We make field equipment and sell it from a catalogue to small farms and spraying contractors. Customers are asking for a battery-powered six-rotor drone that sprays crops on ground a tractor can't reach.

1. It carries 18 litres of spray (18 kg). A hurried operator must not be able to take off with much more.
2. It sprays at least 2 L/min over a strip at least 3 m wide, flying 1 m above the crop. It takes the flat-fan nozzle bodies our customers stock, which fit 3/4 inch tube and run at about 3 bar.
3. It flies on two six-cell lithium packs in series, 44.4 V together. Each pack is up to 90 mm wide and 5.5 kg, and is changed without tools. Hovering with a full tank and 6 kg of packs takes no more than 5.3 kW.
4. It weighs 14 kg without packs and liquid, and no more than 45 kg at take-off.
5. Full thrust is at least twice the take-off weight.
6. Ready to fly, it spans less than 3 m, the width of a farm track.
7. One person packs it down without tools, propellers still fitted, to 1.5 m across in any direction and 0.95 m high. Anything taken off is shorter than 1 m.
8. It survives a level touchdown at 1 m/s with a full tank, with nothing bent.
9. It works in its own spray mist and is hosed down daily. Electronics stay dry, and wetted parts stand common crop chemicals.
10. A damaged arm, leg or length of spray line can be changed by itself with hand tools. The spray filter can be cleaned with liquid still in the tank.
11. We expect to sell 300 a year.

## Design

**What the rotors have to lift**

I plan on 16.4 kg of aircraft, 6 kg of packs and 18 kg of liquid: 40.4 kg, or 66 N a rotor. Twice the weight at the 45 kg limit needs 147 N a rotor. I take 155 N as full thrust and size every arm for it.

The propellers are bought 32 inch carbon ones, 812 mm across, on a 900 mm radius. Neighbouring rotors also stand 900 mm apart, which leaves 88 mm between tips. The span is 1800 + 812 = 2612 mm.

An 83 x 18 mm outrunner drives each propeller directly. I estimate 2.32 N m at 2815 rpm in hover, against 2.5 rated. Torque follows thrust, so 43 kg takes 2.5 N m and full thrust about 5.5, the motor's peak. Two 6901 bearings carry the shaft. Thrust passes from the bell through the shaft's head to a circlip under the lower bearing.

**Packing a 2.6 m machine into 1.5 m**

Arms that swing sideways are the obvious choice. With the hinge 400 mm from the centre and 500 mm of arm beyond it, the motors would end √(400² + 500²) = 640 mm out. Their propellers would then need a circle of 2 × √(640² + 406²) = 1.52 m. Swinging further in doesn't help: even there the blades, all at one height, have only 2 × 640 × tan 30° = 739 mm each for their 812. Thrust would also bend the joint across its pin, so any play would let the rotor tilt.

I fold the arms down. The propellers then lie across the arms, about 496 mm from the centre, inside a 1.28 m circle. The hinge can't move much further in: the folded rotor's axis is 106 mm above the ground, and a blade turned 10° to pass its neighbour dips 70 mm. A hinge 50 mm further in would put that tip in the ground.

**A hinge that thrust holds shut**

The pin lies 24 mm below the arm's axis, so thrust presses the two end faces together. The moment is 155 N × 0.5 m = 78 N m. Taken at the top edge of the faces, about 42 mm above the pin, that is 1.8 kN. On a 6 mm pin in double shear it makes 32 MPa.

A wedge-faced hook on top carries the arm's weight on the ground. Three nested disc springs of 660 N clamp two laminate washers against the hinge's tongue. At a friction of 0.25 and a mean radius of 5.3 mm they give 2 × 0.25 × 1980 × 0.0053 = 5.2 N m. The level arm needs about 5.6, so a released arm should sink part way and stop.

**Arm tubes and a flat hub**

The arms are 31.75 x 0.9 mm 7075 tube. The worst section is at the outer face of the root block: 155 N × 670 mm over 654 mm³ is 159 MPa, about a third of yield. Carbon tube of the same size would save only some 0.4 kg over all six arms, and aluminium takes the rivets and cross bolts simply.

One thick hub plate, 48 mm wide at each arm and stressed to 170 MPa, would have to be nearly 9 mm thick and weigh over 3 kg. Two 1.52 mm 7075 plates, 42 mm apart, carry the same moment as push and pull: 155 × 678 / 43.5 = 2.4 kN at each arm. Two M6 screws per plate, tightened to 7 N m, hold 3.5 kN by friction at a coefficient of 0.3. If they slip, bearing stress is 131 MPa.

The top plate is a ring that stays on. The packs lie on a sealed laminate hatch in its middle, so the electronics are reached without loosening an arm.

**Eighteen litres and no more**

The tank hangs under the hub on the aircraft's centreline, close to the pump and boom. It tapers to a sump and carries its filler on a spout forward of the hub. That shape holds about 30 L. A painted line alone would let someone add 12 kg, so the filler neck has a skirt that ends 480 mm above the ground and traps air above that level. The neck backs up at about 18 L. A 0.8 mm bleed hole lets the neck sink afterwards.

Each of four M6 bolts sits in an 8.5 mm hole. The bolts are 180 mm from the centre, where polyethylene grows 1.1 mm over 40 K; the holes allow 1.25 mm each way.

**A boom in the way of two arms**

The boom is 2188 mm long over its plugs, and two folding arms drop through its line. Wings hinged rearward would reach about 850 mm from the centre, outside the packing circle. So each wing pulls out, 809 mm long over its end nozzle, after a thumb screw is backed off and a self-sealing hose coupling parted.

Four tips pass 0.59 L/min each at 3 bar, 2.36 in all. The pump gives 2.2 at that pressure, so the line settles slightly below 3 bar.

**Legs and skids**

Two bent 6061 hoops of 19.05 x 2.5 mm tube stand on foam-covered skids 560 mm apart. A 1.6 mm wall would first yield at about 19 J, short of the 22.7 J that 45.4 kg brings at 1 m/s. At the same outside diameter that energy grows with the second moment of area, which is 1.35 times as large at 2.5 mm: 25.7 J, for 0.35 kg more. Slit, bolted tees and saddles replace glue, so each tube can be renewed without renewing its neighbours. Legs, skids and boom share the nozzle bodies' tube size.

**Making 300 a year**

Six arms make 1800 of many fittings a year, in shapes that may still change, so they are milled from 6061, or from 7075 at the latch and inner hinge. Most inside corners of the larger fittings have a radius of 3.3 mm or more, to suit the cutter. Plates are laser-cut, posts and motor parts turned, and tubes sawn and drilled. The tank is rotomoulded, which suits a large hollow piece at this volume. It asks for drafted walls, wide radii and an even 2.5 mm wall. Threaded necks and bosses are turned and spin-welded in afterwards.

Motor windings and magnets, propellers, controllers, pump, valve, strainer, nozzles and couplings are bought.

**Wires through a moving joint**

Each arm carries two 12 AWG wires and a signal lead inside its tubes. They bend over polyethylene trumpets in the hinge. In the outer tube they are wound round a shock cord: the turns give the length that folding draws, and the cord pulls them back. The arm plugs stand 90 A for a short time, against a 65 A peak. All six arms together peak at 390 A, which the 250 A main fuse stands only for seconds.

**Assembly and service**

The hub floor is fitted out first, then the legs and tank are hung. The arm stubs, side strips and top plate close the box. Outer arms, hatch, boom and propellers follow. With its harness drawn out, its latch open and the hinge's nut and pin removed, an outer arm comes away. A valve ahead of the strainer lets the bowl be cleaned under a full tank.

**Check against the brief**

1. Tank, 18 L: not shown. The backing-up level is only calculated, and the bleed hole lets more in while the neck is kept full. Both are to be tested, and the skirt or hole changed to suit.
2. Flow: met by the pump's rating, about 2.2 L/min. Strip: to be tested. The fans alone reach 5.0 m from 1 m up, but rotor wash will change that. Nozzle bodies: the boom is 19.05 mm tube, as they need; their ports and clamps are to be checked against customers' stock.
3. Packs: met; the strap slots leave 94.6 mm for 90, and straps and plugs open by hand. Hover power: to be tested. The shafts take 6 × 2.32 N m × 295 rad/s = 4.1 kW, so the drives must be 77% efficient.
4. Empty mass: missed, about 16.4 kg against 14. Take-off: met at 40.4 kg with 6 kg of packs. With 11 kg of packs a full tank makes 45.4 kg, a miss. The motors' continuous limit is 43 kg, so the fill must then drop to 15.5 L. The flight controller is still to be set to gauge the weight at lift-off, from the throttle and the packs' voltage, and to land again above 43 kg; this is to be proved by test. I know no cheap way to lose 2.4 kg, and the arm fuses and contactor will add to it: will you accept that, and less spray with the heaviest packs?
5. Thrust: to be tested. 155 N a rotor makes 930 N, 2.1 times the weight even at 45.4 kg, but the main fuse bears that current for only about 20 s.
6. Span: met, 2.61 m.
7. Packing: met, 1.28 m across, 843 mm high, longest loose piece under 0.9 m with its hose. Nothing locks the folded blades, so they must be set by hand. One that turns would strike the ground, so each needs a strap.
8. Touchdown: to be tested, with a small margin. At 45.4 kg it brings 22.7 J; I estimate first yield at 25.7 J before the foam's share. Unless the rotors still carry it, the weight of 445 N uses up that margin over 7 mm of give. The hoops' give must be worked out, and their wall thickened if need be. On one skid a hoop bends at about 7.6 J.
9. Washing and chemicals: to be tested. The hub is sealed above and at its sides, with drains in its floor, but four 8 mm driver holes there are open and need plugs, and its two grommets fit loosely round their leads and need sealing; the motors are open and drain through their boxes. Dry electronics are therefore missed at the speed controllers: they are potted, but their bullet plugs must be sealed. Polyurethane hoses and EPDM gaskets may not stand solvents or oils, and must be proved or replaced.
10. Repair: met for outer arms, legs, spray line and strainer, though a leg hoop comes off only after the boom, tank, skids and braces, and the middle boom tube takes its two bonded couplers with it. Missed for the inner arm stub, which is bonded into its root block. The block and its inner clamp must both grip that tube by screws reached from outside, with a seal in place of the bond; grip and seal are to be tested.
11. Volume: the processes suit 300 a year; not costed.

Other points stay open. Motor reserve at take-off is small, 2.32 N m of 2.5 by estimate: the motors' heat must be measured at 43 kg, and a larger motor fitted if it is too high. The arms have no fuses of their own, and pulling a pack's plug is the only isolation. Each arm needs a fuse that carries 65 A but opens before its wires burn. A contactor that the pilot works by radio, on the ground only, must cut off the speed controllers but not the receiver before a pack is unplugged, so that nobody reaches past live propellers. It must stay as last set when its own supply fails, so that new packs find the rotors dead and a loose wire can't stop them in flight. Room for it and the arm fuses in the 42 mm high hub is still to be checked.

The model below has no arm fuses, contactor, clamped stubs, blade straps, hole plugs, sealed floor grommets or sealed bullet plugs yet. They hold up its release, and so do the tests of the weight check and the touchdown.

design.py (build123d, millimetres) builds the pieces and their assembly, and ends with product, the parts list, where each made piece names the folder of its shop programs. Its other words: bodies: what moves as one, the first standing still; joins: how the copies of a body hold; joints: a tree, each at 0 in the pose drawn; stops: copies that meet at the end of a range; springs: their two ends; cables: drawn only; order: each copy with the way it comes from, and how far; show: about six seconds of the product at work; carries: the load of its use; yearly: how many are made in a year; spec: the ratings, loads, sizes and flows of such a product; drives: what moves each axis; tools: tool points with their payload; balances: it walks, flies, swims or balances. Part 1 of 5:

FILE: design.py
"""Six-rotor crop sprayer with folding arms, an 18 litre tank and a four-nozzle boom. x runs along the boom, y forward."""

import functools
import math

from build123d import *


INCH = 25.4
PITCH = {3: 0.5, 4: 0.7, 5: 0.8, 6: 1.0}  # ISO metric coarse
CLEAR = {3: 3.4, 4: 4.5, 5: 5.3, 6: 6.6}  # clearance holes
LEAD_IN = 0.5
CUTTER_R, DEEP_R = 3.3, 4.1  # inside corners of the milled fittings, and the deep ones
SLIT = 1.2  # of every clamp ring

# Layout
ARMS = 6
ARM_STEP = 360 / ARMS
ARM_Z = 630
HINGE_R = 400
ROTOR_R = 900
PROP_ANGLES = (14, -28, 29, -7, -19, 28)
FOLD = 90
STOW_TILT = 10  # folded, all propellers slope the same way, so that each blade passes over or under its neighbour

ARM_D, ARM_WALL = 1.25 * INCH, 0.9
GEAR_D, GEAR_WALL, HOOP_WALL = 0.75 * INCH, 0.9, 2.5
# Drawn tube runs up to 0.13 over size. A slit ring still takes it, and a closed socket still has its glue line.
ARM_BORE, COLLAR_BORE = 32, 31.9
GEAR_SOCKET, GEAR_BORE = 19.3, 19.2

HUB_GAP, PLATE_T = 42, 0.06 * INCH
HUB_FLAT, EAR_END, EAR_W = 196, 231, 48
FLOOR_Z, CEILING_Z = ARM_Z - HUB_GAP / 2, ARM_Z + HUB_GAP / 2
BELLY_Z, DECK_Z = FLOOR_Z - PLATE_T, CEILING_Z + PLATE_T
STRIP_AT, STRIP_T, STRIP_BOND = 190, 1.5, 0.1  # polyurethane sealant bonds each strip all round, to both plates and two root blocks
TAB_AT, TAB_W, TAB_H, TAB_R, TAB_PLAY = 22, 20, 1.4, 1.1, 0.2
TAIL_SIDE, SERVICE_SIDE = 4, 3
BLOCK_AT, BLOCK_L, BLOCK_W, BLOCK_SCREW_Y, BLOCK_THREAD = 222, 16, 46, 17, 10
CLAMP_AT, CLAMP_L, CLAMP_SCREW_Y, CLAMP_GAP, CLAMP_THREAD, CLAMP_TOP, CLAMP_EAR = 165, 10, 19.5, 0.6, 8, 19, 12
WEB_T, WEB_R, WEB_SLOPE = 2.5, 6, (176, 206)
ROOT_END = 152
SPACER_AT, SPACER_SIDE, HEX_AF, SPACER_THREAD = 183, 50, 0.25 * INCH, 8
# The top plate is a ring that stays on and holds the arms. The packs lie on a sealed hatch in its middle, which comes off for service.
HATCH_WAY, HATCH_CORNER, HATCH_R, HATCH_LAP, HATCH_T = (242, 236), 40, 10, 15, 2.5
HATCH_PILLARS = ((131.5, 30), (126, 88), (50, 128.5))  # they take the hatch's screws, and keep the ring from buckling under thrust
HATCH_GROOVE, HATCH_GROOVE_DEEP, HATCH_SEAL, HATCH_SEAL_T = (1.5, 6.5), 1, (2, 6), 1.5  # from and to, outside the opening's edge
HATCH_TOP = DECK_Z + HATCH_T
STRAP_X, STRAP_Y, STRAP_SPAN, STRAP_W, STRAP_T, STRAP_H, STRAP_TAILS = 63, 58, 98, 20, 1.5, 64, (13, 42)
STRAP_SLOT, STRAP_SLOT_R = (3.4, 25), 1
TUNNEL_SIZE, CHANNEL_SIZE, TUNNEL_FLOOR = (236, 36, 4), (97, 24), 1
PACK_PAD_SIZE, PACK_PAD_R = (92, 214, 3), 5
SOCKET_X, SOCKET_Y, SOCKET_L, SOCKET_W, SOCKET_R, SOCKET_PROUD, WINDOW_PLAY = 28, -155, 28, 14, 2, 2, 0.6
SOCKET_EARS, FLANGE_SIZE, SOCKET_DEEP, POLE_X, POLE_D, POLE_L = ((18, -12), (-18, 12)), (44, 32, 3), 9, 7, 9, 12
SEAL_W, SEAL_T, SEAL_SQUEEZED = 3, 3, 2
SOCKET_Z = CEILING_Z - SEAL_SQUEEZED - FLANGE_SIZE[2]
LAMP_X, LAMP_W, LAMP_T, LAMP_STUB = -15, 30, 8, 5
LAMP_HOLE = (-8, 10)  # place and size; the lamp covers it
SERVICE_W, SERVICE_H, SERVICE_DEEP, SERVICE_FLANGE_T, USB_MOUTH = 20, 16, 14, 2, (12.5, 5)  # USB A
MAST_Y, MAST_D, MAST_TOP, MAST_SOCKET = 166, 5, 826, 12
FOOT_D, FOOT_H, FOOT_THREAD, SEAT_D, SEAT_H, SEAT_SOCKET = 20, 26, 8, 30, 12, 9
STEM_OD, SEAT_T, KEY_PIN_D, KEY_PIN_L, KEY_PIN_AT, CROSS_PIN_IN = 10, 2.5, 2, 6, 6.5, 5  # three pins set the compass's heading
ANTENNA_D, ANTENNA_H, ANTENNA_SCREW_Y, ANTENNA_THREAD = 68, 14, 11, 5
GROMMET_HOLE, GROMMET_BORE, GROMMET_OD, GROMMET_LIP = 12, 8, 14, 1.5
DECK_WAY, ANTENNA_LEAD_D, GROMMET_SKIN = (-26, 150), 3, 0.8
BELLY_WAYS = ((166, -72), (-166, 72))  # pump leads and aerial
DRAIN_AT, DRAIN_D, DRIVER_HOLE = 176, 5, 8

# Electronics inside the hub
BOARD_FLAT, BOARD_T, BOARD_LIFT, BOARD_HOLES = 66, 2, 9, (62, 40)
BOARD_Z = FLOOR_Z + BOARD_LIFT
BOARD_TOP = BOARD_Z + BOARD_T
TRAY_SIZE, TRAY_T, BOARD_SPACER_D = (72, 50), 2, 6
TRAY_Z = BOARD_TOP + BOARD_LIFT
TRAY_TOP = TRAY_Z + TRAY_T
XT90_AT, XT90_BACK, XT90_MOUTH, XT90_W, XT90_H, XT90_PITCH, XT90_PIN_HOLE, PLUG_NOSE, PLUG_L = 54, 2.5, 24.6, 20.8, 10.3, 10.9, 3.8, 11, 18  # AMASS XT90
PLUS, MINUS = -1, 1  # the side of each pole, in y on an arm's plug and in x at the terminals and pack sockets; an XT90's cut corners mark minus
TERMINAL_X, TERMINAL_Y, TERMINAL_W, TERMINAL_H, TERMINAL_THREAD = 13, -38, 13, 14, 11
TERMINAL_PINS, TERMINAL_PITCH, TERMINAL_PIN_W, TERMINAL_PIN_L, TERMINAL_PIN_HOLE = 5, 2.54, 1.12, 3.5, 1.5  # the corners of the square pins cut into the plated holes
TERMINAL_TOP = BOARD_TOP + TERMINAL_H
RING_LUG_W, RING_LUG_T, RING_LUG_REACH, RING_LUG_D, RING_LUG_BARREL, LEAD_BORE, LOCK_WASHER_T = 13, 2, 26, 9, 12, 7, 1.6  # for 25 mm2
AUX_AT, AUX_PITCH, AUX_HOLE = 60, 4.8, 1.6  # pads that feed the two modules
PAD_T = 1
CONTROLLER_SIZE, POWER_SIZE, RECEIVER_SIZE, REGULATOR_SIZE = (52, 38, 15), (28, 40, 12), (22, 40, 10), (34, 47, 24)
MODULE_AT, REGULATOR_EAR, EAR_T = 116, 29, 2.5
FUSE_PITCH, FUSE_BLADE, FUSE_BODY, FUSE_UNDER = 2 * INCH, (68.6, 16.2, 1.5), (29, 19, 10.7), 3  # MEGA fuse with M6 holes
INSULATOR_AF, INSULATOR_THREAD, FUSE_LUG_TURN = 16, 9, 20
POWER_SIDE, RECEIVER_SIDE, REGULATOR_SIDE = 2, 3, 5
HOOD_W, HOOD_Y, HOOD_WALL, HOOD_ROOF, HOOD_SKIRT, HOOD_RIB_X, HOOD_EAR, HOOD_EAR_W = 62, (-113, -26.5), 1.2, 1.6, 14, 1.5, (37, -100), 9
CLIP_SIZE, CLIP_BORE, CLIP_PLACES = (10, 10, 1), 2.6, ((66, -100, 70), (0, -152, 90))  # x, y and heading of the clips on the lamp's lead

# Arm hinge, about the point where its two faces meet on the arm's axis
SLEEVE_D, SLEEVE_W, SLEEVE_L, KNUCKLE_L = 37, 35, 55, 16
KNUCKLE_WALL, WIRE_BORE, MOUTH_R = 10, 22, 1.5
GUIDE_THROAT, GUIDE_R, GUIDE_L, GUIDE_FLANGE, GUIDE_PLAY, GUIDE_DRAFT = 12.8, 13.5, 9.5, 1.5, 0.1, 0.5
TUBE_STOP = KNUCKLE_WALL + GUIDE_FLANGE
RIVET_X, RIVET_D, RIVET_HOLE, RIVET_GRIP = 32, 3.2, 3.3, 2.6
HARNESS_D, HARNESS_Z, WIRE_D, SIGNAL_D, PHASE_D, CORD_D = 10, -7, 4.4, 2, 3.6, 4
BUNG_T, BUNG_SQUEEZE, BUNG_GRIP = 8, 1.6, 0.4  # its thickness, and how tight it is in the tube and on the harness
COIL_X, COIL_R, COIL_PITCH, COIL_TURNS = 45, 9.5, 94, 3.75  # of the wires in the outer tube
PIVOT_Z, PIVOT_D, PIVOT_PLAY, LUG_R, FORK_W, FORK_ROOF = -24, 6, 0.04, 7, 25, -12.4
# The pivot is a friction hinge. The pin's step slides through one lug of the fork, so three nested disc springs clamp the tongue and its two laminate washers
# against the other lug without bending the fork. An arm that is let go comes to rest before its stop, and the nut takes up wear.
FORK_PLAY, PIN_STEP_D, PIN_STEP_L = 0.5, 9, 6  # the fork's play is all on the side of the step
STOP_AT, STOP_LAND, STOP_RELIEF = 7.5, (10, 14), 0.5
WASHER_D, WASHER_T, TONGUE_R = 14, 1.5, 7.2
WASHER_BACK, WASHER_CORNER = STOP_AT + STOP_RELIEF - 0.1, 1.5
TONGUE_W = FORK_W - 2 * WASHER_T
PIN_HEAD_AF, PIN_HEAD_H, PIN_SHOULDER, PIN_L, PIN_RELIEF = 0.375 * INCH, 3, 38.4, 47, (3.9, 1.5)  # its end is M5
DISC_OD, DISC_ID, DISC_T, DISC_RISE, DISCS, DISC_SQUEEZE, NUT_WASHER_T = 12.5, 6.2, 0.7, 0.3, 3, 0.22, 1.6  # DIN 2093 A 12.5
CATCH_W, CATCH_TOP, CATCH_R, CATCH_RAMP = 10, 26, 2, (9, 21.8)
CHEEKS_W, CHEEK_TOP, LATCH_FLOOR = 20, 29, 19
LATCH_X, LATCH_Z, LATCH_W, LATCH_PLAY, LATCH_SWING, LATCH_PIN_D, HOOK_WEDGE = 9, 23.5, 10, 0.2, 14, 3, 3
LATCH_PIN_HOLE = LATCH_PIN_D - 0.02
HOOK_Z, HOOK_END, LATCH_BACK, TAIL_END, TAIL_UNDER, TAIL_TOP, LATCH_FOOT = 20.5, -24, 30.5, 34, 29.5, 34, 6
SPRING_X, SPRING_D, SPRING_WIRE, SPRING_COILS, SPRING_FREE, SPRING_SEAT_D = 26, 6, 0.6, 7, 19, 6.6
SPRING_FOOT, SPRING_HEAD = 17.5, 31.5

# Motor box, about the rotor's axis at the height of the arm's
BOX_IN, BOX_OUT, BOX_W, BOX_TOP, BOX_BOTTOM, BOX_R = -56, 44, 48, 19, -27.5, 3
BOX_WALL, BOX_BACK, BOX_ROOF, ROOM_R, BOX_WAY = 1.8, 3, 3, 14, 22
PANEL_SIZE, PANEL_R, PANEL_DEEP = (38, 39), 4.1, 0.5  # the sunk panel in its end
COVER_T, COVER_INSET, COVER_THREAD = 0.06 * INCH, 3.7, 7
COVER_DRAIN_D, COVER_DRAIN_XS, COVER_DRAIN_Y = 4, (-38, 26), 18.5  # they let out the rain and spray that come in by the motor and the vents
COLLAR_END, COLLAR_STOP, COLLAR_BOLT_X = -98, -58, -83
COLLAR_LUG_W, COLLAR_LUG_Z, COLLAR_LUG_END, COLLAR_RIB_Z, COLLAR_SCREWS, COLLAR_SCREW_Z, COLLAR_BLEND = 14, -26.5, -74, -21, (-92, -81), -22.8, 5.7
SAW_D, SAW_END, SAW_Z = 40, -80, -34.5  # run-out of the collar's slit
VENT_XS, VENT_L, VENT_W, VENT_Z, VENT_STEP, VENTS = (-27, 15), 22, 3.2, -5, 6, 5
PHASE_X, PHASE_WAY = 32, (16, 6)
ESC_X, ESC_SIZE, PHASE_PITCH, SIGNAL_SOCKET_X = 6, (68, 30, 17), 6, 14
SUPPLY_SOCKET, SUPPLY_BULLETS, PHASE_BULLET, BULLET_L = (22, 10), {PLUS: 6, MINUS: 5}, 4, 12  # the two sizes keep plus from minus

# Motor, from the top of its box
PILOT_D, PILOT_H, MOUNT_PCD, MOUNT_HUB_D, MOUNT_BOSS_D, MOUNT_BLEND = 30, 3, 40, 37, 10, 5.7
BASE_D, BASE_H, BOSS_D, RIM_IN, RIM_VENTS, RIM_VENT_W, RIM_SILL = 84, 7, 50, 79, 24, 5, 2.5
WINDOWS, SPOKE_W = 4, 7
BEARING_BORE, BEARING_D, BEARING_W, BEARING_ZS, SHOULDER_D = 12, 24, 6, (1, 27), 21.5  # 6901
STEM_D, STEM_STEP_D, STEM_TOP, PRESS, BOND = 32, 35, 33, 0.04, 0.05
STATOR_D, STATOR_H, STATOR_Z, SLOTS, COIL_END = 83, 18, 13, 36, 3.5
BELL_D, RING_ID, RING_Z, RING_TOP, AIR_GAP, POLES = 95, 91, 8, 34, 0.5, 42
BELL_SHOULDER, BELL_TOP, BELL_SEAT_D, SPIGOT_H, BELL_HUB_D, BELL_HUB_Z, BELL_NOSE_D = 40, 47, 40, 2.5, 32, 37, 18
BELL_STEPS, BELL_VENTS, BELL_VENT_D, BELL_VENT_PCD = ((88, 39), (76, 40.5), (66, 42), (56, 43)), 12, 5, 54  # the steps follow the cone, 2 under it
SHAFT_END, SHAFT_HEAD_D, SHAFT_HEAD_H, SHAFT_BORE, PROP_BORE, SHAFT_TOP = -2, 15, 2, 9, 10, 56
JOURNAL_PLAY, WAVE_OD, WAVE_ID, WAVE_T, WAVE_H = 0.01, 18, 12.2, 0.2, 0.8  # the shaft slides into its bearings, and a wave washer preloads them with 25 N
CLIP_T, CLIP_GROOVE_D, CLIP_GROOVE_W = 1, 11.5, 1.1  # DIN 471 12 x 1

# Propeller: a catalogue 32 x 10.5 inch one, of carbon and epoxy
PROP_HUB_D, PROP_HUB_H, PROP_PCD, PROP_WASHER_D, PROP_WASHER_T, PROP_DRAFT, PROP_HOLE = 40, 11, 23, 36, 2.5, 2, 4.2
BLADE = [  # radius, leading edge, trailing edge, thickness, rise, blade angle
    (6, 16, -16, 9, 0, 0), (22, 16, -16, 9, 0, 3), (46, 20, -21, 7.6, 1.5, 15), (76, 28, -32, 6.2, 4.5, 22), (106, 31, -38, 5.4, 5.5, 21),
    (150, 30, -37, 4.6, 5, 17), (210, 26, -31, 3.8, 4, 12.5), (280, 21, -24, 3, 3, 9.5), (350, 15, -16, 2.4, 1.5, 7.5),
    (386, 11, -11, 2, 0.5, 7), (406, 4, -7, 1.8, 0, 6.5)]
BLADE_SECTIONS, CAMBER = 26, 0.03

# Landing gear
SKID_X, SKID_L, FOAM_D, LEG_Y, LEG_LEAN, LEG_BEND = 280, 574, 34, 118, 5, 80
SKID_Z, HOOP_Z, BRACE_Z = FOAM_D / 2, BELLY_Z - GEAR_D / 2, 235
BRACE_X = SKID_X - (BRACE_Z - SKID_Z) * math.tan(math.radians(LEG_LEAN))
RING_D, LUG_W, LUG_END, LUG_SCREW = 26, 12, 21, 17  # every clamp ring on a gear tube
TEE_W, TEE_STEM_D, TEE_H, TEE_STOP, TEE_BOLT_Z = 24, 25, 34, 12, 25
TEE_SAW = (1 - (GEAR_BORE + SAW_D) / 2, 21)  # where the saw that slits its socket stops
FOAM_GAP, FOAM_BORE, PLUG_HEAD, PLUG_DEEP = 2, 18.4, 3, 11
END_FOAM_L = SKID_L / 2 + PLUG_HEAD - LEG_Y - TEE_W / 2 - FOAM_GAP
MID_FOAM_L = 2 * (LEG_Y - TEE_W / 2 - FOAM_GAP)
SADDLE_X, SADDLE_L, SADDLE_W, SADDLE_EAR, SADDLE_SCREW, SADDLE_GAP, CLINCH_HOLE = 120, 12, 48, 5.5, 20, 0.4, 5.4
TIE_ZS, TIE_W, TIE_T, TIE_ROOM = (490, 420), 2.5, 1, 4.2

# Boom and nozzles
BOOM_Z, BOOM_HALF, WING_END, CROSS_W, CROSS_DROP = 212, 290, 1091, 18, 23
COUPLER_X, COUPLER_L, COUPLER_D, COUPLER_RING_D, COUPLER_RING_W, COUPLER_WEB, THUMB_X = 272, 54, 24, 32, 12, 2, 304
WING_START = BOOM_HALF + COUPLER_WEB
LINER_D, LINER_BORE, LINER_L, KEY_HOLE, KEY_GROOVE_W, KEY_GROOVE_D = 17, 9, 24, 4.2, 5, 13
WING_PULL, THUMB_FREE, THUMB_OUT = 680, 5 * 360, 14 * 360
SPLIT_L, SPLIT_W, SPLIT_EAR, SPLIT_SCREW = 16, 37, 8, 15  # every split clamp on the boom
NOZZLE_XS = (618, 1082)
NOZZLE_PORT_Z, NOZZLE_ARM, NOZZLE_STUB, NOZZLE_ARM_D, NOZZLE_D, NOZZLE_END, NOZZLE_WAY = -26, 42, 19, 13, 17, -94, 6
VALVE_Z, VALVE_ANGLE, VALVE_L, VALVE_CAP_D, VALVE_CAP_L = -42, 33, 56, 26, 19
NOZZLE_CAP_D, NOZZLE_CAP_TOP, NOZZLE_CAP_END, TIP_END = 26, -80, -104, -110
G18_D, G18_PITCH, G18_L, G14_D, G14_PITCH, G14_L = 9.73, 0.907, 6, 13.16, 1.337, 7  # ISO 228 G1/8 and G1/4
HOSE_D, HOSE_BORE, SUCTION_D, SUCTION_BORE = 8, 5.5, 12, 8.5
FITTING_H, FITTING_COLLAR, FITTING_STOP = 18.5, 2.5, 2.5
ELBOW_HEX_H, ELBOW_D, ELBOW_AXIS, ELBOW_REACH, ELBOW_STOP, INLET_DIP = 5.5, 21, 17.5, 30, 7, 25
BRANCH_AXIS, BRANCH_REACH, BRANCH_STOP = 16, 24, 6
UNION_PLACES, UNION_SOCKET, UNION_PLUG, UNION_NOSE, UNION_BORE, UNION_GRIP = ((342, 80, 320), (-256, -48, 253)), (16, 34), (13, 22), (8, 12), 5, 16  # behind the legs
# Between the suction hose and the pump: a shut-off valve, and after it a strainer with a bowl. Thread sealant sets them upright.
STRAINER_L, STRAINER_X, STRAINER_BODY_D, STRAINER_WAY, STRAINER_OFFSET, BASKET_D, BASKET_L, BASKET_SEAT = 36, 16, 19, 6.6, 4.8, 11, 26, 3
BOWL_D, BOWL_THREAD, BOWL_PITCH, BOWL_TOP, BOWL_NECK, BOWL_END, BOWL_FLOOR = 29, 24, 1.5, -12, -20, -49, 2
COCK_L, COCK_AF, COCK_BORE, COCK_BALL, COCK_STEM, COCK_NECK, COCK_H, COCK_HANDLE, COCK_THREAD = 42, 20, 8, 11.2, 5, 17, 27, 24, 9

# Tank: the filler neck ends in a skirt, which traps the air above it, so that the neck backs up at 18 litres and the rest of the shell stays empty
TANK_WALL = 2.5
TANK_BOTTOM, TANK_TOP, RIDGE_TOP = 305, 556, 581
TANK_ROWS = [(TANK_BOTTOM, 95, 72, 26), (408, 192, 192, 38), (TANK_TOP, 201, 201, 38)]  # height, half width, half length, corner
TANK_EDGE, TANK_BLEND = 14, 6
TANK_PARTING = TANK_TOP - TANK_EDGE
TANK_LUG_D, TANK_LUG_Z, TANK_LUG_FACE = 76, 536, 191
RECESS_W, RECESS_TOP, RECESS_FLOOR, RECESS_LEAN, RECESS_R = 216, 522, 178, 3, 10
RIDGE_W, RIDGE_START, SPOUT_END, SPOUT_UNDER, SPOUT_CHIN, SPOUT_EDGE = 96, -150, 378, 420, 468, 12
NECK_Y, NECK_D, NECK_TOP, NECK_PITCH, NECK_THREAD, NECK_FLANGE_D = 330, 66, 626, 3, 22, 72
NECK_MOUTH, SUMP_MOUTH, NECK_HOLE, SUMP_HOLE, FLANGE_T, NECK_PLAY = 54, 30, 60, 35, 2.5, 0.2
CAP_D, CAP_H, CAP_T, CAP_FLUTES, FLUTE_D, FLUTE_DEEP, CAP_VENT = 80, 26, 4, 12, 12, 2, 1.5
FILLER_GASKET_T, FILLER_SQUEEZED, SUMP_GASKET_T, SUMP_SQUEEZED = 3, 2, 2, 1.7
SUMP_X, SUMP_D, SUMP_END, SUMP_PITCH, SUMP_THREAD, SUMP_FLANGE_D = -42, 42, 291, 2, 8, 50
SUMP_CAP_D, SUMP_CAP_H, SUMP_CAP_T = 52, 21, 11
SUMP_CAP_Z = SUMP_END - SUMP_SQUEEZED - SUMP_CAP_T
FILL_Z, FILL_MARK_X, FILL_MARK_STEP = 483, (80, 140), 0.6  # the 18 litre mark, on the front
SKIRT_D, SKIRT_END, BLEED_D, BLEED_DOWN = 57, 480, 0.8, 8  # the bleed hole lets the full neck sink and warm air out
HANGER_AT, HANGER_TURN, POST_PITCH, POST_AF, POST_THREAD = (64.5, 168), 24, 17.5, 0.3125 * INCH, 10
# Each pair of posts stands on a shoe. Its wide hole lets the tank grow with heat, and four bolts let the tank down from outside.
SHOE_T, SHOE_REACH, SHOE_RS, SHOE_HOLE, SINK_D, BIG_WASHER_T = 3.04, 25, (6.5, 10), 8.5, 9, 1.6
# Closed bosses are spin-welded into holes that a jig drills in the cooled tank: flange, hole, length inside, pilot hole and its depth
HANGER_BOSS, PUMP_BOSS = (56, 20, 15.5, 8.5, 16), (20, 12, 13.5, 3.2, 13)
HANGER_BOSS_H, HANGER_RIM = 4, 1  # a hanger's flange thins toward its rim, and spreads the tank's weight into the wall
INSERT_D, INSERT_L, INSERT_LEAD, INSERT_FLANGE = 10, 14, 2, (14, 1)  # cuts its own coarse thread
SHOE_Z = TANK_TOP + HANGER_BOSS_H + INSERT_FLANGE[1]
PUMP_Z, PUMP_START, PUMP_HEAD_X, PUMP_END, PUMP_MOTOR_D, PUMP_HEAD_W = 273, 40, 105, 152, 40, 48
PUMP_PORT_X, PUMP_PORT_Y, PUMP_FOOT_XS, PUMP_FOOT_Y, PUMP_FOOT_T = 134, 30, (46, 74), 29, 5
SENSOR_AT, SENSOR_D, SENSOR_H, SENSOR_EAR = (6, 46), 26, 12, 24

UP, DOWN = (Align.CENTER, Align.CENTER, Align.MIN), (Align.CENTER, Align.CENTER, Align.MAX)
X, Y, Z = Vector(1, 0, 0), Vector(0, 1, 0), Vector(0, 0, 1)
BOTH = (-1, 1)


def turned_by(angle, u, v=0):
    a = math.radians(angle)
    return (u * math.cos(a) - v * math.sin(a), u * math.sin(a) + v * math.cos(a))


def side_angle(k):
    return ARM_STEP * (k + 0.5)


def round_pattern(pcd, count, start):
    return [turned_by(start + 360 / count * k, pcd / 2) for k in range(count)]


# Hole patterns that several pieces share
BLOCK_SCREWS = [turned_by(ARM_STEP * k, BLOCK_AT, s * BLOCK_SCREW_Y) for k in range(ARMS) for s in BOTH]
CLAMP_SCREWS = [turned_by(ARM_STEP * k, CLAMP_AT, s * CLAMP_SCREW_Y) for k in range(ARMS) for s in BOTH]
RIM_SPACERS = [turned_by(side_angle(k), SPACER_AT, s * SPACER_SIDE) for k in range(ARMS) for s in BOTH]
HATCH_SCREWS = [(s * x, t * y) for x, y in HATCH_PILLARS for s in BOTH for t in BOTH]
SPACERS = RIM_SPACERS + HATCH_SCREWS
BOARD_SCREWS = [(s * BOARD_HOLES[0] / 2, t * BOARD_HOLES[1] / 2) for s in BOTH for t in BOTH]
SADDLES = [(s * SADDLE_X, t * LEG_Y) for t in BOTH for s in BOTH]
SADDLE_SCREWS = [(x, y + s * SADDLE_SCREW) for x, y in SADDLES for s in BOTH]
SHOE_AT = [Pos(s * HANGER_AT[0], t * HANGER_AT[1], SHOE_Z) * Rot(0, 0, 90 - s * (90 + t * HANGER_TURN)) for s in BOTH for t in BOTH]
POSTS = [tuple((shoe * Pos(0, s * POST_PITCH / 2)).position)[:2] for shoe in SHOE_AT for s in BOTH]
TANK_BOLTS = [tuple((shoe * Pos(SHOE_REACH, 0)).position)[:2] for shoe in SHOE_AT]
SOCKETS = [(s * SOCKET_X, SOCKET_Y) for s in BOTH]
SOCKET_SCREWS = [(x + u, y + v) for x, y in SOCKETS for u, v in SOCKET_EARS]
HOOD_SCREWS = [(s * HOOD_EAR[0], HOOD_EAR[1]) for s in BOTH]
TERMINALS = [(s * TERMINAL_X, TERMINAL_Y) for s in (PLUS, MINUS)]
INSULATOR_AT = (PLUS * TERMINAL_X, TERMINAL_Y - FUSE_PITCH)
REGULATOR_SCREWS = [turned_by(side_angle(REGULATOR_SIDE), MODULE_AT, s * REGULATOR_EAR) for s in BOTH]
STRAP_SLOTS = [(s * STRAP_X + u * STRAP_SPAN / 2, t * STRAP_Y) for s in BOTH for t in BOTH for u in BOTH]
COVER_SCREWS = [(x, s * (BOX_W / 2 - COVER_INSET)) for x in (BOX_IN + COVER_INSET, BOX_OUT - COVER_INSET) for s in BOTH]
MOTOR_SCREWS = round_pattern(MOUNT_PCD, 4, 45)
PROP_SCREWS = round_pattern(PROP_PCD, 4, 45)
PUMP_SCREWS = [(x, s * PUMP_FOOT_Y) for x in PUMP_FOOT_XS for s in BOTH]
SENSOR_SCREWS = [(SENSOR_AT[0] + s * SENSOR_EAR, SENSOR_AT[1]) for s in BOTH]


# Features that many pieces have

def rod(d, start, end, mode=Mode.ADD):
    way = Vector(end) - Vector(start)
    with Locations(Plane(start, z_dir=way)):
        Cylinder(d / 2, way.length, align=UP, mode=mode)


def hole(d, start, end):
    rod(d, start, end, Mode.SUBTRACT)


def lead_in(d, at, way):
    with Locations(Plane(at, z_dir=way)):
        Cone(d / 2 + LEAD_IN, d / 2, LEAD_IN, align=UP, mode=Mode.SUBTRACT)


def rounded_mouth(d, at, way):
    with BuildSketch(Plane(at, x_dir=Y, z_dir=Y.cross(way))) as section:
        Rectangle(d / 2 + MOUTH_R, MOUTH_R, align=(Align.MIN, Align.MIN))
        with Locations((d / 2 + MOUTH_R, MOUTH_R)):
            Circle(MOUTH_R, mode=Mode.SUBTRACT)
    return revolve(section.sketch, Axis(at, way), mode=Mode.SUBTRACT)


def tapped(d, at, way, depth):
    """A blind thread, drilled three pitches deeper."""
    hole(d, at, Vector(at) + way * depth)
    hole(d - PITCH[d], at, Vector(at) + way * (depth + 3 * PITCH[d]))


def block(x, y, z, mode=Mode.ADD):
    with Locations((sum(x) / 2, sum(y) / 2, sum(z) / 2)):
        Box(abs(x[1] - x[0]), abs(y[1] - y[0]), abs(z[1] - z[0]), mode=mode)


def span(width):
    return (-width / 2, width / 2)


def lathe_section(points):
    """Half a section, as radius and height, to revolve about z."""
    with BuildSketch(Plane.XZ) as section:
        Polygon(*points, align=None)
    return section.sketch


def corners(sketch, *points):
    return [min(sketch.vertices(), key=lambda v: math.hypot(v.X - x, v.Y - y)) for x, y in points]


def roots(sketch, d):
    """The corners where ribs meet a round of that diameter."""
    return [v for v in sketch.vertices() if abs(math.hypot(v.X, v.Y) - d / 2) < 1e-4 and abs(v.X) > 1e-4 and abs(v.Y) > 1e-4]


def half_clamp(bore, crown, width, ear):
    """The section of one half of a split clamp, which stands short of the tube's middle so that its screws squeeze."""
    with BuildSketch() as section:
        Circle(crown / 2)
        Rectangle(width, 2 * ear)
        fillet(roots(section, crown), CUTTER_R)
        Circle(bore / 2, mode=Mode.SUBTRACT)
        with Locations((0, CLAMP_GAP / 2)):
            Rectangle(width, crown, align=(Align.CENTER, Align.MIN), mode=Mode.INTERSECT)
    return Plane.YZ * section.sketch


# Hub

def hub_plate():
    """Outline and screw holes that both plates have."""
    with BuildSketch() as plate:
        RegularPolygon(HUB_FLAT, ARMS, major_radius=False)
        with PolarLocations(EAR_END - BLOCK_L, ARMS):
            Rectangle(2 * BLOCK_L, EAR_W)
        fillet(plate.vertices(), 4)
        with Locations(*BLOCK_SCREWS):
            Circle(CLEAR[6] / 2, mode=Mode.SUBTRACT)
        with Locations(*SPACERS):
            Circle(CLEAR[3] / 2, mode=Mode.SUBTRACT)
    return plate.sketch


def hatch_outline(beyond=0):
    """The opening in the top plate, or a line so far outside it."""
    with BuildSketch() as outline:
        Rectangle(*HATCH_WAY)
        chamfer(outline.vertices(), HATCH_CORNER)
        fillet(outline.vertices(), HATCH_R)
        if beyond:
            offset(amount=beyond)
    return outline.sketch


def make_top_plate():
    with BuildPart() as plate:
        extrude(hub_plate(), amount=PLATE_T)
        with BuildSketch():
            add(hatch_outline())
            with Locations(*SOCKETS):
                RectangleRounded(SOCKET_L + WINDOW_PLAY, SOCKET_W + WINDOW_PLAY, SOCKET_R)
            with Locations((0, MAST_Y)):
                Circle(CLEAR[4] / 2)
            with Locations((0, MAST_Y + KEY_PIN_AT)):
                Circle((KEY_PIN_D + 0.2) / 2)
            with Locations(DECK_WAY):
                Circle(GROMMET_HOLE / 2)
        extrude(amount=PLATE_T, mode=Mode.SUBTRACT)
    return plate.part


def make_bottom_plate():
    with BuildPart() as plate:
        extrude(hub_plate(), amount=PLATE_T)
        with BuildSketch():
            with PolarLocations(STRIP_AT + STRIP_T / 2, ARMS, side_angle(0)), Locations((0, -TAB_AT), (0, TAB_AT)):
                SlotCenterToCenter(TAB_W, STRIP_T + TAB_PLAY, rotation=90)
            with Locations(*CLAMP_SCREWS, *BOARD_SCREWS, *SOCKET_SCREWS, *HOOD_SCREWS, *REGULATOR_SCREWS):
                Circle(CLEAR[3] / 2)
            with Locations(*POSTS):
                Circle(CLEAR[4] / 2)
            with Locations(*SADDLE_SCREWS):
                Circle(CLINCH_HOLE / 2)
            with Locations(INSULATOR_AT):
                Circle(CLEAR[6] / 2)
            with PolarLocations(DRAIN_AT, ARMS, side_angle(0)):
                Circle(DRAIN_D / 2)
            with Locations(*TANK_BOLTS):
                Circle(DRIVER_HOLE / 2)
            with Locations(*BELLY_WAYS):
                Circle(GROMMET_HOLE / 2)
        extrude(amount=PLATE_T, mode=Mode.SUBTRACT)
    return plate.part


def make_hatch():
    with BuildPart() as hatch:
        extrude(hatch_outline(HATCH_LAP), amount=HATCH_T)
        with BuildSketch(), Locations(*STRAP_SLOTS):
            SlotOverall(STRAP_SLOT[1], STRAP_SLOT[0], rotation=90)
        extrude(amount=HATCH_T, mode=Mode.SUBTRACT)
        fillet([edge for face in hatch.faces().filter_by(Plane.XY) for wire in face.inner_wires() for edge in wire.edges()], STRAP_SLOT_R)  # the straps turn over these
        with BuildSketch():
            add(hatch_outline(HATCH_GROOVE[1]))
            add(hatch_outline(HATCH_GROOVE[0]), mode=Mode.SUBTRACT)
        extrude(amount=HATCH_GROOVE_DEEP, mode=Mode.SUBTRACT)
        for x, y in HATCH_SCREWS:
            hole(CLEAR[3], (x, y, 0), (x, y, HATCH_T))
    return hatch.part


def make_hatch_seal():
    with BuildPart() as seal:
        with BuildSketch():
            add(hatch_outline(HATCH_SEAL[1]))
            add(hatch_outline(HATCH_SEAL[0]), mode=Mode.SUBTRACT)
        extrude(amount=HATCH_SEAL_T)
    return seal.part


def make_strap_tunnel():
    """Bonded under the hatch, it shuts two straps off from the electronics. The sloping ends of each channel lead a new strap from slot to slot."""
    length, width, height = TUNNEL_SIZE
    with BuildPart() as tunnel:
        with BuildSketch():
            RectangleRounded(length, width, 2 * CUTTER_R)
        extrude(amount=height)
        with BuildSketch(Plane.XY.offset(TUNNEL_FLOOR)), GridLocations(2 * STRAP_X, 1, 2, 1):
            RectangleRounded(*CHANNEL_SIZE, CUTTER_R)
        extrude(amount=height - TUNNEL_FLOOR, taper=-45, mode=Mode.SUBTRACT)
    return tunnel.part


def make_pack_pad():
    """A flat, non-slip bed for a pack."""
    with BuildPart() as bed:
        with BuildSketch():
            RectangleRounded(*PACK_PAD_SIZE[:2], PACK_PAD_R)
        extrude(amount=PACK_PAD_SIZE[2])
    return bed.part


def make_socket_seal():
    with BuildPart() as seal:
        with BuildSketch():
            RectangleRounded(SOCKET_L + 2 * SEAL_W, SOCKET_W + 2 * SEAL_W, SOCKET_R + SEAL_W)
            RectangleRounded(SOCKET_L - 0.2, SOCKET_W - 0.2, SOCKET_R, mode=Mode.SUBTRACT)
        extrude(amount=SEAL_T)
    return seal.part


STRIP_ENDS = [((STRIP_AT + t) * math.sin(math.radians(side_angle(0))) - BLOCK_W / 2 - STRIP_BOND) / math.cos(math.radians(side_angle(0))) for t in (0, STRIP_T)]  # inside, outside


def make_side_strip():
    """Stands on two tabs in the bottom plate. Its bevelled ends lie flat on the root blocks."""
    half = HUB_GAP / 2 - STRIP_BOND
    with BuildPart() as strip:
        with BuildSketch(Plane.XZ):
            Polygon((-STRIP_ENDS[0], 0), (STRIP_ENDS[0], 0), (STRIP_ENDS[1], STRIP_T), (-STRIP_ENDS[1], STRIP_T), align=None)
        extrude(amount=half, both=True)
        with BuildSketch(), Locations((-TAB_AT, -half), (TAB_AT, -half)):
            Rectangle(TAB_W, TAB_H, align=(Align.CENTER, Align.MAX))
        extrude(amount=STRIP_T)
        with BuildSketch(), Locations((-TAB_AT, -half), (TAB_AT, -half)), GridLocations(TAB_W + 2 * TAB_R, 1, 2, 1):
            Circle(TAB_R)  # reliefs at the roots of the tabs
        extrude(amount=STRIP_T, mode=Mode.SUBTRACT)
    return strip.part


def make_tail_strip():
    with BuildPart() as strip:
        add(make_side_strip())
        hole(LAMP_HOLE[1], X * LAMP_HOLE[0], (LAMP_HOLE[0], 0, STRIP_T))
    return strip.part


def make_service_strip():
    with BuildPart() as strip:
        add(make_side_strip())
        with BuildSketch():
            RectangleRounded(SERVICE_W + 0.2, SERVICE_H + 0.2, 2)
        extrude(amount=STRIP_T, mode=Mode.SUBTRACT)
    return strip.part


CRADLE_X = CLAMP_AT - BLOCK_AT


def make_root_block():
    """A ring round the arm's tube and, inside the hub, a cradle under its end. Two webs between them carry the arm's bending to the plates."""
    top, end, seat = HUB_GAP / 2, CRADLE_X - CLAMP_L / 2, -CLAMP_GAP / 2
    foot, crest = (WEB_SLOPE[0] - BLOCK_AT, seat), (WEB_SLOPE[1] - BLOCK_AT, top)
    room = (CRADLE_X + CLAMP_L / 2, -BLOCK_L / 2)
    with BuildPart() as root:
        with BuildSketch(Plane.XZ) as side:
            Polygon((end, -top), (BLOCK_L / 2, -top), (BLOCK_L / 2, top), crest, foot, (end, seat), align=None)
            fillet(corners(side, foot), WEB_R)
        extrude(amount=BLOCK_W / 2, both=True)
        with BuildSketch(), Locations((sum(room) / 2, 0)):
            RectangleRounded(room[1] - room[0], BLOCK_W - 2 * WEB_T, WEB_R)
        extrude(amount=top, both=True, mode=Mode.SUBTRACT)
        hole(ARM_BORE, X * end, X * BLOCK_L)
        lead_in(ARM_BORE, X * (BLOCK_L / 2), -X)
        for s in BOTH:
            hole(4, (0, 0, 0), Y * (s * BLOCK_W))  # M4 pin screws reach into the tube
            for t in BOTH:
                tapped(6, (0, s * BLOCK_SCREW_Y, t * top), Z * -t, BLOCK_THREAD)
            tapped(3, (CRADLE_X, s * CLAMP_SCREW_Y, seat), -Z, CLAMP_THREAD)
            tapped(3, (CRADLE_X, s * CLAMP_SCREW_Y, -top), Z, CLAMP_THREAD)
            hole(3 - PITCH[3], (CRADLE_X, s * CLAMP_SCREW_Y, seat), (CRADLE_X, s * CLAMP_SCREW_Y, -top))
    return root.part


def make_upper_clamp():
    with BuildPart() as clamp:
        extrude(half_clamp(ARM_D, 2 * CLAMP_TOP, BLOCK_W, CLAMP_EAR), amount=CLAMP_L / 2, both=True)
        for s in BOTH:
            hole(CLEAR[3], (0, s * CLAMP_SCREW_Y, 0), (0, s * CLAMP_SCREW_Y, CLAMP_TOP))
    return clamp.part


def pillar(length, flats=HEX_AF, d=3, depth=SPACER_THREAD):
    with BuildPart() as spacer:
        with BuildSketch():
            RegularPolygon(flats / 2, 6, major_radius=False)
        extrude(amount=length)
        tapped(d, (0, 0, 0), Z, depth)
        tapped(d, (0, 0, length), -Z, depth)
    return spacer.part


def make_hub_spacer():
    return pillar(HUB_GAP)


DECK_POST_L, SOCKET_POST_L = DECK_Z - TRAY_TOP, SOCKET_Z - FLOOR_Z


def make_deck_post():
    """Holds the stack of board and tray down. The middle of the hatch rests on it."""
    return pillar(DECK_POST_L)


def make_socket_post():
    """The pack sockets stand on the floor, so they are wired before the top plate goes on over them. Two more posts carry the fuse's hood."""
    return pillar(SOCKET_POST_L)


def make_board_spacer():
    with BuildPart() as spacer:
        Cylinder(BOARD_SPACER_D / 2, BOARD_LIFT, align=UP)
        hole(3.2, (0, 0, 0), Z * BOARD_LIFT)
    return spacer.part


def make_distribution_board():
    with BuildPart() as board:
        with BuildSketch():
            RegularPolygon(BOARD_FLAT, ARMS, major_radius=False, rotation=side_angle(0))
            with Locations(*BOARD_SCREWS):
                Circle(3.2 / 2, mode=Mode.SUBTRACT)
            with PolarLocations(XT90_AT, ARMS), GridLocations(1, XT90_PITCH, 1, 2):
                Circle(XT90_PIN_HOLE / 2, mode=Mode.SUBTRACT)
            with Locations(*TERMINALS), GridLocations(TERMINAL_PITCH, TERMINAL_PITCH, TERMINAL_PINS, TERMINAL_PINS):
                Circle(TERMINAL_PIN_HOLE / 2, mode=Mode.SUBTRACT)
            with Locations(*[turned_by(side_angle(side), AUX_AT, s * AUX_PITCH / 2) for side in (POWER_SIDE, REGULATOR_SIDE) for s in BOTH]):
                Circle(AUX_HOLE / 2, mode=Mode.SUBTRACT)
        extrude(amount=BOARD_T)
    return board.part


def make_controller_tray():
    with BuildPart() as tray:
        with BuildSketch():
            RectangleRounded(*TRAY_SIZE, 5)
            with Locations(*BOARD_SCREWS):
                Circle(CLEAR[3] / 2, mode=Mode.SUBTRACT)
        extrude(amount=TRAY_T)
    return tray.part


def make_fuse_hood():
    """Covers the terminals, the fuse and the lugs, and parts plus from minus; the pack leads leave at its open back. z = 0 is the top of its posts."""
    (back, front), foot = HOOD_Y, BOARD_TOP - SOCKET_Z
    with BuildPart() as hood:
        with BuildSketch():
            with Locations((0, (back + front) / 2)):
                Rectangle(HOOD_W, front - back)
            with Locations((0, HOOD_EAR[1])):
                SlotCenterToCenter(2 * HOOD_EAR[0], HOOD_EAR_W)
            with Locations(*HOOD_SCREWS):
                Circle(CLEAR[3] / 2, mode=Mode.SUBTRACT)
        extrude(amount=HOOD_ROOF)
        for s in BOTH:
            block((s * HOOD_W / 2, s * (HOOD_W / 2 - HOOD_WALL)), HOOD_Y, (-HOOD_SKIRT, 0))
        block(span(HOOD_W), (front - HOOD_WALL, front), (foot, 0))  # front wall and rib stand on the board
        block((HOOD_RIB_X - HOOD_WALL / 2, HOOD_RIB_X + HOOD_WALL / 2), HOOD_Y, (foot, 0))
    return hood.part


MAST_START = DECK_Z + FOOT_H - MAST_SOCKET
FOOT_PROFILE = [(FOOT_D / 2, 0), (FOOT_D / 2, 3), (STEM_OD / 2, 8), (STEM_OD / 2, FOOT_H - 1), (STEM_OD / 2 - 1, FOOT_H)]
SEAT_PROFILE = [(STEM_OD / 2 - 1, 0), (STEM_OD / 2, 1), (STEM_OD / 2, SEAT_H - SEAT_T - 2), (STEM_OD / 2 + 2, SEAT_H - SEAT_T), (SEAT_D / 2, SEAT_H - SEAT_T), (SEAT_D / 2, SEAT_H)]
MAST_BORE, MAST_L, KEY_PIN_DEEP = MAST_D + 0.1, MAST_TOP - MAST_START, KEY_PIN_L - 1.5
FOOT_PIN_Z, SEAT_PIN_Z, MAST_PIN_ZS = FOOT_H - MAST_SOCKET + CROSS_PIN_IN, SEAT_SOCKET - CROSS_PIN_IN, (CROSS_PIN_IN, MAST_L - CROSS_PIN_IN)


def cross_pin_hole(z):
    hole(KEY_PIN_D, (-STEM_OD, 0, z), (STEM_OD, 0, z))


def make_mast_foot():
    with BuildPart() as foot:
        revolve(lathe_section([(0, 0), *FOOT_PROFILE, (0, FOOT_H)]), Axis.Z)
        tapped(4, (0, 0, 0), Z, FOOT_THREAD)
        hole(MAST_BORE, Z * FOOT_H, Z * (FOOT_H - MAST_SOCKET))
        hole(KEY_PIN_D, Y * KEY_PIN_AT, (0, KEY_PIN_AT, KEY_PIN_DEEP))
        cross_pin_hole(FOOT_PIN_Z)
    return foot.part


def make_mast():
    with BuildPart() as mast:
        Cylinder(MAST_D / 2, MAST_L, align=UP)
        for z in MAST_PIN_ZS:
            cross_pin_hole(z)
    return mast.part


def make_antenna_seat():
    with BuildPart() as seat:
        revolve(lathe_section([(0, 0), *SEAT_PROFILE, (0, SEAT_H)]), Axis.Z)
        hole(MAST_BORE, (0, 0, 0), Z * SEAT_SOCKET)
        cross_pin_hole(SEAT_PIN_Z)
        for s in BOTH:
            hole(CLEAR[3], Y * (s * ANTENNA_SCREW_Y), (0, s * ANTENNA_SCREW_Y, SEAT_H))
    return seat.part


# Arms

INNER_TUBE = (ROOT_END, HINGE_R - TUBE_STOP)
OUTER_TUBE = (HINGE_R + TUBE_STOP, ROTOR_R + COLLAR_STOP)
INNER_TUBE_HOLES = ((BLOCK_AT, 4.2), (HINGE_R - RIVET_X, RIVET_HOLE))
OUTER_TUBE_HOLES = ((HINGE_R + RIVET_X, RIVET_HOLE), (ROTOR_R + COLLAR_BOLT_X, 3.2))


def tube(d, wall, ends, holes=()):
    """A length of tube along x, with cross holes along y."""
    with BuildPart() as length:
        with BuildSketch(Plane.YZ.offset(ends[0])):
            Circle(d / 2)
            Circle(d / 2 - wall, mode=Mode.SUBTRACT)
        extrude(amount=ends[1] - ends[0])
        for x, size in holes:
            hole(size, (x, -d, 0), (x, d, 0))
    return length.part


def make_inner_tube():
    return tube(ARM_D, ARM_WALL, INNER_TUBE, INNER_TUBE_HOLES)


def make_outer_tube():
    return tube(ARM_D, ARM_WALL, OUTER_TUBE, OUTER_TUBE_HOLES)


BUNG_D, BUNG_BORE = ARM_D - 2 * ARM_WALL + BUNG_SQUEEZE, HARNESS_D - BUNG_GRIP


def make_harness_bung():
    """One at each end of the arm anchors the harness, by a tie behind it, and keeps out what runs along the tube."""
    with BuildPart() as bung:
        with BuildSketch():
            Circle(BUNG_D / 2)
            with Locations((0, HARNESS_Z)):
                Circle(BUNG_BORE / 2, mode=Mode.SUBTRACT)
        extrude(amount=BUNG_T)
    return bung.part

def make_wire_guide():
    """A trumpet in each half of the hinge, over which the wires bend and slide. The tube's end holds its flange; z runs toward the hinge."""
    throat, body, flange, draft = GUIDE_THROAT / 2, (WIRE_BORE - GUIDE_PLAY) / 2, ARM_D / 2, math.tan(math.radians(GUIDE_DRAFT))
    lip = (throat + GUIDE_R - math.sqrt(GUIDE_R ** 2 - GUIDE_L ** 2), GUIDE_L)
    with BuildPart() as guide:
        with BuildSketch(Plane.XZ):
            with BuildLine():
                Polyline(lip, (body - draft * GUIDE_L, GUIDE_L), (body, 0), (flange, 0), (flange, -GUIDE_FLANGE), (throat + GUIDE_FLANGE, -GUIDE_FLANGE))
                TangentArc((throat + GUIDE_FLANGE, -GUIDE_FLANGE), (throat, 0), tangent=(-1, 0))
                TangentArc((throat, 0), lip, tangent=(0, 1))
            make_face()
        revolve(axis=Axis.Z)
    return guide.part


def sleeve_section(x, above=None, below=None, blend=CUTTER_R):
    """The round of a tube socket with its two flats, and ribs (width, height) above and below it."""
    with BuildSketch() as section:
        Circle(SLEEVE_D / 2)
        for rib in filter(None, (above, below)):
            with Locations((0, rib[1] / 2)):
                Rectangle(rib[0], abs(rib[1]))
        blends = [v for v in roots(section, SLEEVE_D) if abs(v.X) < SLEEVE_W / 2 - 1]
        if blends:
            fillet(blends, blend)
        Rectangle(SLEEVE_W, 3 * SLEEVE_D, mode=Mode.INTERSECT)
    return Plane.YZ.offset(x) * section.sketch


def make_inner_socket():
    under, chin = PIVOT_Z - LUG_R, PIVOT_Z - STOP_LAND[1]
    with BuildPart() as socket:
        extrude(sleeve_section(-KNUCKLE_L, (CATCH_W, CATCH_TOP), (SLEEVE_W, chin)), amount=KNUCKLE_L + LUG_R, dir=X)
        with BuildSketch(Plane.XZ) as side:
            Polygon((-KNUCKLE_L, chin), (-STOP_AT, chin), (-STOP_AT, under), (0, under), (0, CATCH_RAMP[1]), (-CATCH_RAMP[0], CATCH_TOP), (-KNUCKLE_L, CATCH_TOP), align=None)
            fillet(corners(side, (-KNUCKLE_L, CATCH_TOP)), CATCH_R)
            fillet(corners(side, (-KNUCKLE_L, chin), (-STOP_AT, under)), DEEP_R)
            with Locations((0, PIVOT_Z)):
                Circle(LUG_R)
            fillet(corners(side, (0, PIVOT_Z + LUG_R)), DEEP_R)
        extrude(amount=SLEEVE_W, both=True, mode=Mode.INTERSECT)
        extrude(sleeve_section(-SLEEVE_L), amount=SLEEVE_L - KNUCKLE_L, dir=X)
        with BuildSketch(Plane.YZ.offset(-STOP_AT)), Locations((-FORK_PLAY / 2, FORK_ROOF)):
            RectangleRounded(FORK_W + FORK_PLAY, SLEEVE_W, CUTTER_R, align=(Align.CENTER, Align.MAX))
        extrude(amount=STOP_AT + LUG_R, mode=Mode.SUBTRACT)  # the fork
        with BuildSketch(Plane.YZ.offset(-STOP_AT)), Locations((-FORK_PLAY / 2, FORK_ROOF)):
            RectangleRounded(FORK_W + FORK_PLAY, FORK_ROOF - PIVOT_Z + STOP_LAND[0], CUTTER_R, align=(Align.CENTER, Align.MAX))
        extrude(amount=-STOP_RELIEF, mode=Mode.SUBTRACT)  # leaves the land that stops the folded arm
        hole(ARM_BORE, X * -SLEEVE_L, X * -KNUCKLE_WALL)
        hole(WIRE_BORE, X * -KNUCKLE_WALL, (0, 0, 0))
        lead_in(ARM_BORE, X * -SLEEVE_L, X)
        lead_in(WIRE_BORE, (0, 0, 0), -X)
        rounded_mouth(WIRE_BORE, X * -KNUCKLE_WALL, X)
        hole(PIN_STEP_D, (0, -SLEEVE_W, PIVOT_Z), (0, 0, PIVOT_Z))
        hole(PIVOT_D, (0, 0, PIVOT_Z), (0, SLEEVE_W, PIVOT_Z))
        hole(RIVET_HOLE, (-RIVET_X, -SLEEVE_W, 0), (-RIVET_X, SLEEVE_W, 0))
    return socket.part


def make_outer_socket():
    bottom = PIVOT_Z - STOP_AT
    with BuildPart() as socket:
        extrude(sleeve_section(-STOP_AT, (CHEEKS_W, CHEEK_TOP), (TONGUE_W, bottom)), amount=KNUCKLE_L + STOP_AT, dir=X)
        with BuildSketch(Plane.XZ) as side:
            Polygon((0, bottom), (KNUCKLE_L, bottom), (KNUCKLE_L, CHEEK_TOP), (0, CHEEK_TOP), align=None)
            fillet(corners(side, (0, CHEEK_TOP), (KNUCKLE_L, CHEEK_TOP)), 5)
            with Locations((0, bottom + TONGUE_R)):
                Circle(TONGUE_R)
            fillet(corners(side, (0, bottom + 2 * TONGUE_R)), DEEP_R)
        extrude(amount=SLEEVE_W, both=True, mode=Mode.INTERSECT)
        extrude(sleeve_section(KNUCKLE_L), amount=SLEEVE_L - KNUCKLE_L, dir=X)
        block((0, KNUCKLE_L), span(LATCH_W + 2 * LATCH_PLAY), (LATCH_FLOOR, CHEEK_TOP), Mode.SUBTRACT)
        hole(ARM_BORE, X * KNUCKLE_WALL, X * SLEEVE_L)
        hole(WIRE_BORE, (0, 0, 0), X * KNUCKLE_WALL)
        lead_in(ARM_BORE, X * SLEEVE_L, -X)
        lead_in(WIRE_BORE, (0, 0, 0), X)
        rounded_mouth(WIRE_BORE, X * KNUCKLE_WALL, -X)
        hole(PIVOT_D, (0, -SLEEVE_W, PIVOT_Z), (0, SLEEVE_W, PIVOT_Z))
        hole(LATCH_PIN_HOLE, (LATCH_X, -SLEEVE_W, LATCH_Z), (LATCH_X, SLEEVE_W, LATCH_Z))
        hole(RIVET_HOLE, (RIVET_X, -SLEEVE_W, 0), (RIVET_X, SLEEVE_W, 0))
        hole(SPRING_SEAT_D, (SPRING_X, 0, SPRING_FOOT), (SPRING_X, 0, SLEEVE_D))
    return socket.part


PIN_D, STEP_D = PIVOT_D - PIVOT_PLAY, PIN_STEP_D - PIVOT_PLAY
PIN_PROFILE = [(5 / 2 - LEAD_IN, PIN_L), (5 / 2, PIN_L - LEAD_IN), (5 / 2, PIN_SHOULDER), (PIN_D / 2 - 0.3, PIN_SHOULDER), (PIN_D / 2, PIN_SHOULDER - LEAD_IN),
               (PIN_D / 2, PIN_STEP_L), (STEP_D / 2, PIN_STEP_L), (STEP_D / 2, 0)]


def make_hinge_pin():
    """A stepped fitted bolt, with z = 0 under its head, which stands clear of the fork. With its nut off, the outer arm comes away."""
    with BuildPart() as pin:
        revolve(lathe_section([(0, PIN_L), *PIN_PROFILE, (0, 0)]), Axis.Z)
        with BuildSketch():
            RegularPolygon(PIN_HEAD_AF / 2, 6, major_radius=False)
        extrude(amount=-PIN_HEAD_H)
        add(ring(PIVOT_D, *PIN_RELIEF, PIN_SHOULDER), mode=Mode.SUBTRACT)
    return pin.part


def make_hinge_washer():
    """Its straight edge lies at the back of the fork, so that it cannot turn and take the pin with it."""
    with BuildPart() as washer:
        with BuildSketch() as outline:
            Circle(WASHER_D / 2)
            Rectangle(WASHER_BACK, WASHER_D, align=(Align.MAX, Align.CENTER))
            fillet(outline.vertices().group_by(Axis.X)[0], WASHER_CORNER)
            Circle(DISC_ID / 2, mode=Mode.SUBTRACT)
        extrude(amount=WASHER_T)
        with BuildSketch(Plane.XZ):
            Polygon((-WASHER_BACK, WASHER_T - LEAD_IN), (LEAD_IN - WASHER_BACK, WASHER_T), (-WASHER_BACK, WASHER_T), align=None)
        extrude(amount=WASHER_D, both=True, mode=Mode.SUBTRACT)  # leads it in beside the tongue
    return washer.part


def make_latch():
    """Hooks behind the catch of the inner socket. Its toe stops it shut, its heel open.
    The hook's face is a self-locking wedge: on a catch up to 0.2 too long it seats higher, and still holds."""
    swing, under = math.radians(LATCH_SWING), CATCH_TOP + LATCH_PLAY
    tip, root = [(-KNUCKLE_L - 0.01 + (z - CATCH_TOP + CATCH_R) * math.tan(math.radians(HOOK_WEDGE)), z) for z in (HOOK_Z, under)]
    heel = (LATCH_X + LATCH_FOOT, LATCH_Z + (LATCH_FLOOR - LATCH_Z + LATCH_FOOT * math.sin(swing)) / math.cos(swing))
    toe, throat, neck = (LATCH_X - LATCH_FOOT, LATCH_FLOOR), (LATCH_X - LATCH_FOOT, under), (heel[0] + 4, TAIL_UNDER)
    with BuildPart() as latch:
        with BuildSketch(Plane.XZ) as side:
            Polygon((tip[0] - 2.5, HOOK_Z), tip, root, throat, toe, heel, neck, (TAIL_END, TAIL_UNDER), (TAIL_END, TAIL_TOP),
                    (neck[0], TAIL_TOP), (LATCH_X, LATCH_BACK), (HOOK_END, LATCH_BACK), (HOOK_END, under), align=None)
            fillet(corners(side, root, throat, neck), 1.7)
            fillet(corners(side, (HOOK_END, LATCH_BACK), (TAIL_END, TAIL_TOP)), 2.5)
            fillet(corners(side, (LATCH_X, LATCH_BACK), (neck[0], TAIL_TOP)), 10)
        extrude(amount=LATCH_W / 2, both=True)
        hole(LATCH_PIN_D + 0.1, (LATCH_X, -LATCH_W, LATCH_Z), (LATCH_X, LATCH_W, LATCH_Z))
        hole(SPRING_SEAT_D, (SPRING_X, 0, TAIL_UNDER), (SPRING_X, 0, SPRING_HEAD))
    return latch.part


def make_latch_spring():
    with BuildPart() as spring:
        with BuildSketch():
            Circle(SPRING_D / 2)
            Circle(SPRING_D / 2 - SPRING_WIRE, mode=Mode.SUBTRACT)
        extrude(amount=SPRING_HEAD - SPRING_FOOT)
    return spring.part


VENT_PLACES = [(x, VENT_Z + VENT_STEP * (k - (VENTS - 1) / 2)) for x in VENT_XS for k in range(VENTS)]


def box_outline():
    with BuildSketch() as outline:
        with Locations(((BOX_IN + BOX_OUT) / 2, 0)):
            Rectangle(BOX_OUT - BOX_IN, BOX_W)
        fillet(outline.vertices().group_by(Axis.X)[-1], BOX_R)
    return outline.sketch
